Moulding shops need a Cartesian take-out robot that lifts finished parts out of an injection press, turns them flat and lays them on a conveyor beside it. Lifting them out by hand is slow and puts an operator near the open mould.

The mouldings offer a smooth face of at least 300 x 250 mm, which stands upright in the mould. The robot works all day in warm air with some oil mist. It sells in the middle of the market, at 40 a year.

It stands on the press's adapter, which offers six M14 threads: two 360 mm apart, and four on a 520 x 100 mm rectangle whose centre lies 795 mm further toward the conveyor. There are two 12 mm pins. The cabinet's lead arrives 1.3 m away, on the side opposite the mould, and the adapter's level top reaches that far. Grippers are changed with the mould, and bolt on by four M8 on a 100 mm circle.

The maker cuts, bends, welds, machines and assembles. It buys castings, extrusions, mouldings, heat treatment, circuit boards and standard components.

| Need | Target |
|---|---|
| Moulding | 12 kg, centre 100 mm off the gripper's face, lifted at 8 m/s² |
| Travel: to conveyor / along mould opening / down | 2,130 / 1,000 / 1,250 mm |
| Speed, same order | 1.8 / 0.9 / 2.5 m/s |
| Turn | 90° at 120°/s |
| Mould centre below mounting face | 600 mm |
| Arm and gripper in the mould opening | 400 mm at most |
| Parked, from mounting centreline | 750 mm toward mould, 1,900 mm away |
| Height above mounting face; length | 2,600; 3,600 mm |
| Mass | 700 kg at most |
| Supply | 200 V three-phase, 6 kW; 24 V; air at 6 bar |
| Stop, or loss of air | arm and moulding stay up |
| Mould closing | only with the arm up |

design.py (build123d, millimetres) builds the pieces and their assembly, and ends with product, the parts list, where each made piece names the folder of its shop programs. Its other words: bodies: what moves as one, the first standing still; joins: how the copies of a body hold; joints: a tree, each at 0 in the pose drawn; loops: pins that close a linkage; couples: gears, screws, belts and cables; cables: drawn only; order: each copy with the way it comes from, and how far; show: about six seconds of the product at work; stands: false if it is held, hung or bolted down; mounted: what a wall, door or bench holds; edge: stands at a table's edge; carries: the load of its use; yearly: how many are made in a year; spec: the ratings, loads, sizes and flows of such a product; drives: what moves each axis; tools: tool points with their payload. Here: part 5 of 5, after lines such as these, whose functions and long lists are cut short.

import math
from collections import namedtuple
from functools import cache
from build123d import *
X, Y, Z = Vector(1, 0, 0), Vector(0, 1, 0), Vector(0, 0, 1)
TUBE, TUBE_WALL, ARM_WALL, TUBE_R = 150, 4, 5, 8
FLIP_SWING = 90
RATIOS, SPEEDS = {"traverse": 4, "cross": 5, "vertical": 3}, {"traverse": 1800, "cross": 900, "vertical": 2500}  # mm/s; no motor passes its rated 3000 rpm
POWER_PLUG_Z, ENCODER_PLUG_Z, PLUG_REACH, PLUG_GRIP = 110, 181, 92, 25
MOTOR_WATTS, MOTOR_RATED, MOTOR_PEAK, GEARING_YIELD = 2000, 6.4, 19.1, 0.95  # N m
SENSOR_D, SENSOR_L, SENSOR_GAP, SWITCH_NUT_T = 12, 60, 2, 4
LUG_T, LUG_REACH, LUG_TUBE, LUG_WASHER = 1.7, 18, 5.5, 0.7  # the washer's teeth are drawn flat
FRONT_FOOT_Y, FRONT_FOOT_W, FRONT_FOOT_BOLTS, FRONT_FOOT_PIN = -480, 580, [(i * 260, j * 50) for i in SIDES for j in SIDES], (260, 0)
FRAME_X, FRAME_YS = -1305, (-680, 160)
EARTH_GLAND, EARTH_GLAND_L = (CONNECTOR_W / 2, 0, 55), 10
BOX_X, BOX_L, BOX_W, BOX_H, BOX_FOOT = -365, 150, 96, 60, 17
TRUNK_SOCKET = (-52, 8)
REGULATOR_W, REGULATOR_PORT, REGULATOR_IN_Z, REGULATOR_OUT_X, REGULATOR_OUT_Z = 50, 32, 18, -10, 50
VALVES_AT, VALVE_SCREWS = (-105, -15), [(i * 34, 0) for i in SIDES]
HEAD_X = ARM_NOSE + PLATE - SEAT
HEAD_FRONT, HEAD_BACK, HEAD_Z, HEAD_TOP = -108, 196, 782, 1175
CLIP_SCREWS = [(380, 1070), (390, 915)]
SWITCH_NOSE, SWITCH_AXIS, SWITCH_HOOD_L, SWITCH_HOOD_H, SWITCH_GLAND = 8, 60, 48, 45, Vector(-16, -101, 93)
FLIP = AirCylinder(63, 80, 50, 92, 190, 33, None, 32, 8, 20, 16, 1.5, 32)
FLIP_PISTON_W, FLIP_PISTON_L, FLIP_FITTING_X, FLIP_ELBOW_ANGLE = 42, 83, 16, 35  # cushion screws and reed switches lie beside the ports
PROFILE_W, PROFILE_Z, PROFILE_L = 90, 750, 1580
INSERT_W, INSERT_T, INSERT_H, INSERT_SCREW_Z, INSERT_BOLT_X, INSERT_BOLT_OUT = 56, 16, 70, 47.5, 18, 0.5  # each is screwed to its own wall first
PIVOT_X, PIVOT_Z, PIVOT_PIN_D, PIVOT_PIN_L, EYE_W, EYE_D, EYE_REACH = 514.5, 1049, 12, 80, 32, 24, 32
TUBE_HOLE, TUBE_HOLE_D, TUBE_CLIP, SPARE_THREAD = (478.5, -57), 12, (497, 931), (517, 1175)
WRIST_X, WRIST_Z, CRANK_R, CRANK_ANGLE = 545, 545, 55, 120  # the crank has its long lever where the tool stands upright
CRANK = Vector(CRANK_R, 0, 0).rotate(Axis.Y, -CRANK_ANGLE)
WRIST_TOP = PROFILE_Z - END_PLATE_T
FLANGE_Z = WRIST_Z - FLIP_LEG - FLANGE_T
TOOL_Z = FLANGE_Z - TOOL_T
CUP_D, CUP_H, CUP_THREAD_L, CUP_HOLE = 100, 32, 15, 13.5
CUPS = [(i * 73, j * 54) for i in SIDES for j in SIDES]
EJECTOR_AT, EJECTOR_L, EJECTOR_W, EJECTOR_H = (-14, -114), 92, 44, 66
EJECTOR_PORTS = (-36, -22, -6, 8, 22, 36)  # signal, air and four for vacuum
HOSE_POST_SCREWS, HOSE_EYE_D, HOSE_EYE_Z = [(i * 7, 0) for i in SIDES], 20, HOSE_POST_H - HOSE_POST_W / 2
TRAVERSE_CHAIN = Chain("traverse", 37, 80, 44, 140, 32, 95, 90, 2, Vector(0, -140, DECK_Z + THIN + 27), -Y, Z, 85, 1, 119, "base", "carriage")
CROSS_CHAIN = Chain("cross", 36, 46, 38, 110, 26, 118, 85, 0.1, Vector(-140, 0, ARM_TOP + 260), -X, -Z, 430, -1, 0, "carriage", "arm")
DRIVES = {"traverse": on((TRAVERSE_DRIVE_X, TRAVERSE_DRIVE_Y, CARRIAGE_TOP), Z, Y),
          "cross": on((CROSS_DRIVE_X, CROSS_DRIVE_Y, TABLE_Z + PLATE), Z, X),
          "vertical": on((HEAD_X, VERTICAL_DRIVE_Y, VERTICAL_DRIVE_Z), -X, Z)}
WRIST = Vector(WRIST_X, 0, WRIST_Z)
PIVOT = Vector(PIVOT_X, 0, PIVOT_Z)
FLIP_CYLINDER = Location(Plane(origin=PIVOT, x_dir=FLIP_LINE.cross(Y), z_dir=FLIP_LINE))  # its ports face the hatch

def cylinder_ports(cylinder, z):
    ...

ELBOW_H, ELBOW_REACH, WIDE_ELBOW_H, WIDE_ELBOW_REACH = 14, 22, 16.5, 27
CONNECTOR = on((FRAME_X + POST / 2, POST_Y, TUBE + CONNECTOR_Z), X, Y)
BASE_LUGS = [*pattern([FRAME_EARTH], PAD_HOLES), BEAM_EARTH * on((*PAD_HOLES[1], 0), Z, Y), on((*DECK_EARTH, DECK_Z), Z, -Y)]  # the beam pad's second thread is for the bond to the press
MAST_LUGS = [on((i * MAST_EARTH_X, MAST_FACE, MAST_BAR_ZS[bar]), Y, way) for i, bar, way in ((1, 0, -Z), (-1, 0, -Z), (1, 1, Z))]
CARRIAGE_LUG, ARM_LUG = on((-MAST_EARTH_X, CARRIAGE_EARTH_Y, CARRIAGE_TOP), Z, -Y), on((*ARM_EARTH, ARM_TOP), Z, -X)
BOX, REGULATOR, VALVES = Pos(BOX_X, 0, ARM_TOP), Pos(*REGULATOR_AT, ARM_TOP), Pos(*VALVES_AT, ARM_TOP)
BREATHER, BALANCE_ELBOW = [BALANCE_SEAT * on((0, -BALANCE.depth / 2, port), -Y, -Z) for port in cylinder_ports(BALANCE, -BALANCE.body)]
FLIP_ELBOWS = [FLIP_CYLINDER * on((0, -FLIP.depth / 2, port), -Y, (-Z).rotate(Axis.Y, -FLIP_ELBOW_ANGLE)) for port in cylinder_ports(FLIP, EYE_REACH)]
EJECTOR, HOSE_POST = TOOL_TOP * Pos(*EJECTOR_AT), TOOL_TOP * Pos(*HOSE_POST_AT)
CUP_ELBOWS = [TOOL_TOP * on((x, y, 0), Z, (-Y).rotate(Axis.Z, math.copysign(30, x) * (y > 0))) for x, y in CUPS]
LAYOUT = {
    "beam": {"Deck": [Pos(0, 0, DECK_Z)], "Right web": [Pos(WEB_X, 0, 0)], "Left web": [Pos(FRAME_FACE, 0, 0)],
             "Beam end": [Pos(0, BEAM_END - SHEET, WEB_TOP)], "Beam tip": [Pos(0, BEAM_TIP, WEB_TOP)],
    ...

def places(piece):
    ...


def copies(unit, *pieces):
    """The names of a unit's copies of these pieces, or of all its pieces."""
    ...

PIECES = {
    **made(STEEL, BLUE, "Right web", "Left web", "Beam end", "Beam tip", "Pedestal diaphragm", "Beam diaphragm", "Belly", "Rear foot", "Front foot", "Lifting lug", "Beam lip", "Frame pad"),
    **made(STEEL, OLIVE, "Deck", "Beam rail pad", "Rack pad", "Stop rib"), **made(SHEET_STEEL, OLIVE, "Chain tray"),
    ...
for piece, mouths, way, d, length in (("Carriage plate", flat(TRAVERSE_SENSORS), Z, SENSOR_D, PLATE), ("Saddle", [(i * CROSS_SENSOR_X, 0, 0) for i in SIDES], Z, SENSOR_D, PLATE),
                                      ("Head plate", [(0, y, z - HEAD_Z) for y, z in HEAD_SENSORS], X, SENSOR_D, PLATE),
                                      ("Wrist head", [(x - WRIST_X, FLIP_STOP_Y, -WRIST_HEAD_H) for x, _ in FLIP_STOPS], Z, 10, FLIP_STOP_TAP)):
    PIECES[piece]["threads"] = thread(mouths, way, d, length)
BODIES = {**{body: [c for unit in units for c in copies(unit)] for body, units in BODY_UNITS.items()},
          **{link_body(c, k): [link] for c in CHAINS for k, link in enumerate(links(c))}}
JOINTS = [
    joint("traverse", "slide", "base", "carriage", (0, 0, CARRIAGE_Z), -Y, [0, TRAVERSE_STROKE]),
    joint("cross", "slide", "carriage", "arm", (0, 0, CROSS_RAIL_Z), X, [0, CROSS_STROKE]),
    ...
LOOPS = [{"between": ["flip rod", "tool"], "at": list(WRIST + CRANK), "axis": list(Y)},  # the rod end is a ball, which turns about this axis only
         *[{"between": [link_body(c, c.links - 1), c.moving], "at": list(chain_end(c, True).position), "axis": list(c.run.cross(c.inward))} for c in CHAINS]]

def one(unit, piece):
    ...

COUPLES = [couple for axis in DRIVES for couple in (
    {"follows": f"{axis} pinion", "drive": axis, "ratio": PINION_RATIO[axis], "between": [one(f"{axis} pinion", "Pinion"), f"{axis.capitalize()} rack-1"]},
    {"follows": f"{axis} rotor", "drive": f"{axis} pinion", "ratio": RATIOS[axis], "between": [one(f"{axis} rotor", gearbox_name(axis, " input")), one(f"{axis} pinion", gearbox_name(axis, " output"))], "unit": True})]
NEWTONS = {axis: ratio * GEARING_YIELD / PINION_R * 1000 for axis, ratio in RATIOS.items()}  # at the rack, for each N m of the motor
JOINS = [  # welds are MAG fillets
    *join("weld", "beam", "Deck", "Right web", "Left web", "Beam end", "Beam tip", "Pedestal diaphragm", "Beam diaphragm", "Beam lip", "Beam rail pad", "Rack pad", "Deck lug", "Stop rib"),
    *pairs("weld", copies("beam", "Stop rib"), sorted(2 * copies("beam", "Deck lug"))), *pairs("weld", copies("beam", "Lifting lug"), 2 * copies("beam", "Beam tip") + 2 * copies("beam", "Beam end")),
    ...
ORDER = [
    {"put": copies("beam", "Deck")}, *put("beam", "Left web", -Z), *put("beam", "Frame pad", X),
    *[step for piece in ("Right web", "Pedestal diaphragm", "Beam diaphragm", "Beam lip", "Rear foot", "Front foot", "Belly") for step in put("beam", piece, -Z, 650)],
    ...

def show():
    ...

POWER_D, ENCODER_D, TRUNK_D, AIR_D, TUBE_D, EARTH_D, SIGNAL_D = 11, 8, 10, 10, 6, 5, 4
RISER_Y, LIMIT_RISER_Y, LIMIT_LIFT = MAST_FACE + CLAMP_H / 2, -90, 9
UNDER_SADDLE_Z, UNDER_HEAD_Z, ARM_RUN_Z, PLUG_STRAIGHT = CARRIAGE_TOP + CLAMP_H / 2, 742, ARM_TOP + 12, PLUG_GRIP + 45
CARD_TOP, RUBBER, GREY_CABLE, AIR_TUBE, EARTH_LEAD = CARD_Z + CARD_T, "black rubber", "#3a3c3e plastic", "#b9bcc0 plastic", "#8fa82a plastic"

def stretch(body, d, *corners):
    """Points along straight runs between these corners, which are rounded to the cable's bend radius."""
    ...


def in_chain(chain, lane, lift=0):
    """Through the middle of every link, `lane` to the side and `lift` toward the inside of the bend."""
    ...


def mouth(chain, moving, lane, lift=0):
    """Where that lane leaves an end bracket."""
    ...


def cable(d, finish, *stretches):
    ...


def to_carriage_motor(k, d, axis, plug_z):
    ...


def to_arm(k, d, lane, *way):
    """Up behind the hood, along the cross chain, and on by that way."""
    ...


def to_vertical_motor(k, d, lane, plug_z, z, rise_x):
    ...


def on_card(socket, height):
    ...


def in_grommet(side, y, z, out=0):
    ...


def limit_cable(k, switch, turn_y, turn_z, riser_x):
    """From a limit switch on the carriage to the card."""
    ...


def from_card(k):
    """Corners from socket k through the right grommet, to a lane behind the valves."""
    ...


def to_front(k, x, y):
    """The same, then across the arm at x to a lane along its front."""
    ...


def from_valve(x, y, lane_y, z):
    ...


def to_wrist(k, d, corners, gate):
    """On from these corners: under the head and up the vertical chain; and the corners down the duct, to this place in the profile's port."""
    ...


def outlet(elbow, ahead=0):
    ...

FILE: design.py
def flip_tube(k, valve_y, z, gate):
    """Across the profile, and down behind the pivot block to elbow k."""
    arm, down = to_wrist(k, TUBE_D, from_valve(-18, valve_y, -62, z), gate)
    (x, _, port_z), end = down[-1], outlet(FLIP_ELBOWS[k])
    turn = outlet(FLIP_ELBOWS[k], (x - end.X) / math.sin(math.radians(FLIP_ELBOW_ANGLE)))
    return cable(TUBE_D, AIR_TUBE, arm, stretch("vertical arm", TUBE_D, *down, (x, end.Y, port_z), (x, end.Y, PIVOT_Z + 40)), stretch("flip cylinder", TUBE_D, turn + Z * 12, turn, end))


def reed_cable():
    arm, down = to_wrist(4, SIGNAL_D, to_front(4, -30, -44), (2.5, 6.5))
    (x, _, port_z), reed = down[-1], (FLIP_CYLINDER * Pos(-FLIP_FITTING_X, -FLIP.depth / 2 - 2.5, cylinder_ports(FLIP, EYE_REACH)[0] + 30)).position
    y = reed.Y + 4
    return cable(SIGNAL_D, GREY_CABLE, arm, stretch("vertical arm", SIGNAL_D, *down, (x, y, port_z), (reed.X, y, port_z), (reed.X, y, PIVOT_Z + 40)),
                 stretch("flip cylinder", SIGNAL_D, (reed.X, y, reed.Z + 25), (reed.X, y, reed.Z + 10), reed))


def ejector_port(k, up=0):
    return (EJECTOR * Pos(EJECTOR_PORTS[k], 0, EJECTOR_H + 8 + up)).position


def to_ejector(k, d, finish, arm, down):
    """Down the profile's front left corner and out through the foot, in a loop that is long enough for the flip to the hose post's eye, and into port 1 - k."""
    x, y, (gate_x, _, port_z), loop_y = TUBE_HOLE[0], TUBE_HOLE[1] + 2.5 - 5.5 * k, down[-1], -172 - 7 * k
    eye = (HOSE_POST * Pos(1.5 - 3.5 * k, 0, HOSE_EYE_Z + 2 - 5 * k)).position
    port = ejector_port(1 - k)
    loop = [(WRIST_X - 135, loop_y + 20, WRIST_Z + 75), (WRIST_X - 160, loop_y, WRIST_Z - 20), (WRIST_X - 160, loop_y, WRIST_Z - 85), (WRIST_X - 110, loop_y, WRIST_Z - 85), (WRIST_X - 98, loop_y, WRIST_Z - 65)]
    corner = [(gate_x, y + 9, port_z), (x, y + 9, port_z), (x, y, PIVOT_Z), (TUBE_CLIP[0] - 13, y, TUBE_CLIP[1]), (x, y, PROFILE_Z + INSERT_H + 20), (x, y, WRIST_TOP - 25)]
    inside = stretch("vertical arm", d, *down, *corner, *loop)
    return cable(d, finish, arm, inside, stretch("tool", d, eye - Y * 12, (eye.X, port.Y, eye.Z), (port.X, port.Y, eye.Z), port))


def vacuum_tube(port, cup, up, *way):
    corners = [Vector(WRIST_X + x, y, FLANGE_Z + z) for x, y, z in way]
    return cable(TUBE_D, AIR_TUBE, stretch("tool", TUBE_D, ejector_port(port), ejector_port(port, up), *corners, outlet(CUP_ELBOWS[cup], 28), outlet(CUP_ELBOWS[cup])))


def air_port(x, y, z):
    return (REGULATOR * Pos(x, y, z)).position


def earth_leads():
    gland = (CONNECTOR * Pos(EARTH_GLAND) * Pos(EARTH_GLAND_L, 0, 0)).position
    first, second, beam, deck, mast_in, mast_down, mast_up, carriage, arm = [(lug * Pos(LUG_REACH, 0, LUG_TUBE / 2)).position for lug in (*BASE_LUGS, *MAST_LUGS, CARRIAGE_LUG, ARM_LUG)]
    on_tie, (low, high) = TUBE + EARTH_D / 2 + 0.5, [mouth(TRAVERSE_CHAIN, moving, deck.X) for moving in (False, True)]
    top, end = [mouth(CROSS_CHAIN, moving, arm.Y, -LIMIT_LIFT) for moving in (False, True)]
    ways = [[stretch("base", EARTH_D, gland, (gland.X, first.Y, gland.Z), (gland.X, first.Y, first.Z), first)],
            [stretch("base", EARTH_D, second, second + X * 35, (FRAME_X + 150, beam.Y, on_tie), (beam.X, beam.Y, on_tie), beam)],
            [stretch("base", EARTH_D, deck, deck - Y * 20, low + Y * 50, low), in_chain(TRAVERSE_CHAIN, deck.X), stretch("carriage", EARTH_D, high, high + Y * 20, (mast_in.X, mast_in.Y, high.Z), mast_in)],
            [stretch("carriage", EARTH_D, mast_down, (mast_down.X, mast_down.Y, carriage.Z), carriage)],
            [stretch("carriage", EARTH_D, mast_up, (mast_up.X, mast_up.Y, top.Z), (mast_up.X, top.Y, top.Z), top), in_chain(CROSS_CHAIN, arm.Y, -LIMIT_LIFT), stretch("arm", EARTH_D, end, end + X * 10, arm - X * 6, arm)]]
    return [cable(EARTH_D, EARTH_LEAD, *way) for way in ways]


def wiring():
    limits = [places("Proximity switch")[k] for k in (2, 3, 0, 1)]
    box_front, cross_z, inlet = -BOX_W / 2 - 10, mouth(CROSS_CHAIN, True, 0).Z, air_port(-REGULATOR_PORT, 0, REGULATOR_IN_Z)
    box_x0, box_x1, chain_x = BOX_X - BOX_L / 2, BOX_X + BOX_L / 2, mouth(CROSS_CHAIN, True, 0).X
    gland, hose_y = Vector(HEAD_X, 0, HEAD_TOP) + SWITCH_GLAND, 70
    clip_x, clip_y, (arm_up, bottom) = CLIP_SCREWS[0][0], HEAD_FRONT + 11.5, [(switch * Pos(0, 0, SENSOR_L)).position for switch in LAYOUT["head"]["Proximity switch"]]
    coils, regulated, balance = (VALVES * Pos(0, 35, 50)).position, air_port(REGULATOR_OUT_X, REGULATOR_PORT, REGULATOR_OUT_Z), (BALANCE_ELBOW * Pos(WIDE_ELBOW_REACH, 0, WIDE_ELBOW_H)).position
    hose = [Vector(p) for p in ((regulated.X, hose_y, regulated.Z), (0, hose_y, regulated.Z), (60, hose_y, ARM_RUN_Z - 6), (balance.X - 35, hose_y, ARM_RUN_Z - 6))]
    return [
        to_carriage_motor(0, POWER_D, "traverse", POWER_PLUG_Z), to_carriage_motor(1, ENCODER_D, "traverse", ENCODER_PLUG_Z),
        to_carriage_motor(2, ENCODER_D, "cross", ENCODER_PLUG_Z), to_carriage_motor(3, POWER_D, "cross", POWER_PLUG_Z),
        to_arm(4, AIR_D, -38, (chain_x + 12, -38, cross_z), (box_x0 - 12, box_front, inlet.Z), (box_x1 + 19, box_front, inlet.Z), inlet - X * 17, inlet),
        to_arm(5, TRUNK_D, -4, (chain_x + 10, -4, cross_z), in_grommet(-1, -3, -5, 12), in_grommet(-1, -3, -5, -8), on_card(TRUNK_SOCKET, 11)),
        to_vertical_motor(6, POWER_D, 28, POWER_PLUG_Z, ARM_RUN_Z + 12, 90), to_vertical_motor(7, ENCODER_D, 41, ENCODER_PLUG_Z, ARM_RUN_Z, 70),
        *[limit_cable(k, *way) for k, way in enumerate(zip(limits, (-92, -92, -115, -115), (738, 733, 749, 755), (-16, 2, 74, 80)))],
        cable(SIGNAL_D, GREY_CABLE, stretch("arm", SIGNAL_D, *from_card(0)[:-1], (coils.X - 60, coils.Y + 22, coils.Z - 10), coils + Y * 22, coils)),
        cable(SIGNAL_D, GREY_CABLE, stretch("arm", SIGNAL_D, *to_front(1, -54, -59), (clip_x - 32, -59, ARM_RUN_Z - 6), (clip_x, clip_y, ARM_RUN_Z + 30), (clip_x, clip_y, HEAD_TOP - 40), (clip_x, gland.Y, gland.Z), gland)),
        cable(SIGNAL_D, GREY_CABLE, stretch("arm", SIGNAL_D, *to_front(2, -46, -54), (arm_up.X - 22, -54, ARM_RUN_Z - 6), (arm_up.X - 22, arm_up.Y, ARM_RUN_Z - 6), arm_up - X * 22, arm_up)),
        cable(SIGNAL_D, GREY_CABLE, stretch("arm", SIGNAL_D, *from_card(5)[:-1], *[p + Vector(dx, 0, 8.5) for p, dx in zip(hose, (-20, 3, 3, -15))], bottom - X * 25, bottom)),  # tied to the balance hose
        to_ejector(1, SIGNAL_D, GREY_CABLE, *to_wrist(3, SIGNAL_D, to_front(3, -38, -49), (-2.5, 6.5))), reed_cable(),
        cable(AIR_D, AIR_TUBE, stretch("arm", AIR_D, air_port(REGULATOR_PORT, 0, REGULATOR_IN_Z), (VALVES_AT[0] - 27, inlet.Y, inlet.Z))),
        cable(AIR_D, AIR_TUBE, stretch("arm", AIR_D, regulated, *hose, (balance.X, balance.Y, ARM_RUN_Z - 6), balance)),
        flip_tube(0, -26, 994, (0, -6)), flip_tube(1, -6, 1001, (6.2, 0)),
        to_ejector(0, TUBE_D, AIR_TUBE, *to_wrist(2, TUBE_D, from_valve(0, -26, -55, 997), (-6.2, 0))),
        vacuum_tube(2, 1, 40, (-102, -76, 114), (-102, -56, 26)), vacuum_tube(3, 0, 24, (-35, -90, 98), (CUPS[0][0], CUPS[0][1] - 50, 98)),
        vacuum_tube(4, 3, 40, (102, -76, 114), (102, -56, 26)), vacuum_tube(5, 2, 24, (CUPS[2][0], CUPS[2][1] - 50, 98)), *earth_leads(),
    ]


UPRIGHT = CRANK.rotate(Axis.Y, -FLIP_SWING)
FLIP_TORQUE = math.pi / 4 * FLIP.bore**2 * UPRIGHT.cross((WRIST + UPRIGHT - PIVOT).normalized()).length / 1e4  # N m a bar with the tool upright; lifting the payload, its centre 100 off the cups, takes 60 N m
product = {
    "name": "Cartesian take-out robot for an injection press",
    "yearly": 40,
    "pieces": PIECES,
    "bodies": BODIES,
    "joins": JOINS,
    "joints": JOINTS,
    "loops": LOOPS,
    "couples": COUPLES,
    # the balance cylinder takes the vertical arm's own weight off its drive, which is rated here without that help
    "drives": [*[{"joint": axis, "by": [one(f"{axis} drive", "Servo motor"), one(f"{axis} rotor", "Servo rotor")], "rated": round(MOTOR_RATED * NEWTONS[axis]), "peak": round(MOTOR_PEAK * NEWTONS[axis]), "speed": SPEEDS[axis], "brake": True}
                 for axis in DRIVES],
               {"joint": "flip", "by": ["Flip cylinder-1", "Flip rod-1"], "rated": int(5.2 * FLIP_TORQUE), "peak": int(6 * FLIP_TORQUE), "speed": 120}],  # a little over half of it with the tool flat, where the load has no lever
    "tools": [{"on": "Tool plate-1", "at": [WRIST_X, 0, TOOL_Z - CUP_H], "payload_kg": 12}],
    "carries": [{"on": ["Tool plate-1"], "newtons": 215}],  # the payload, lifted at 8 m/s2
    "cables": wiring(),
    "order": ORDER,
    "show": show(),
    "stands": False,
    "mounted": copies("beam", "Rear foot", "Front foot"),  # the base frame lies on the press's adapter too
    "edge": [1, 0, FRONT_FOOT_W / 2],
    "spec": {"grams": 620000,
             "volts": 200, "watts": 3 * MOTOR_WATTS, "mates": [["Rear foot-1", "holes 360"], ["Tool flange-1", "M8"]],
             "flows": [{"of": "air", "bar": 0.85, "in": [WRIST_X + x, y, TOOL_Z - CUP_H + 3], "out": list(outlet(elbow, -2)), "bore": 5} for (x, y), elbow in zip(CUPS, CUP_ELBOWS)]},  # below ambient
}
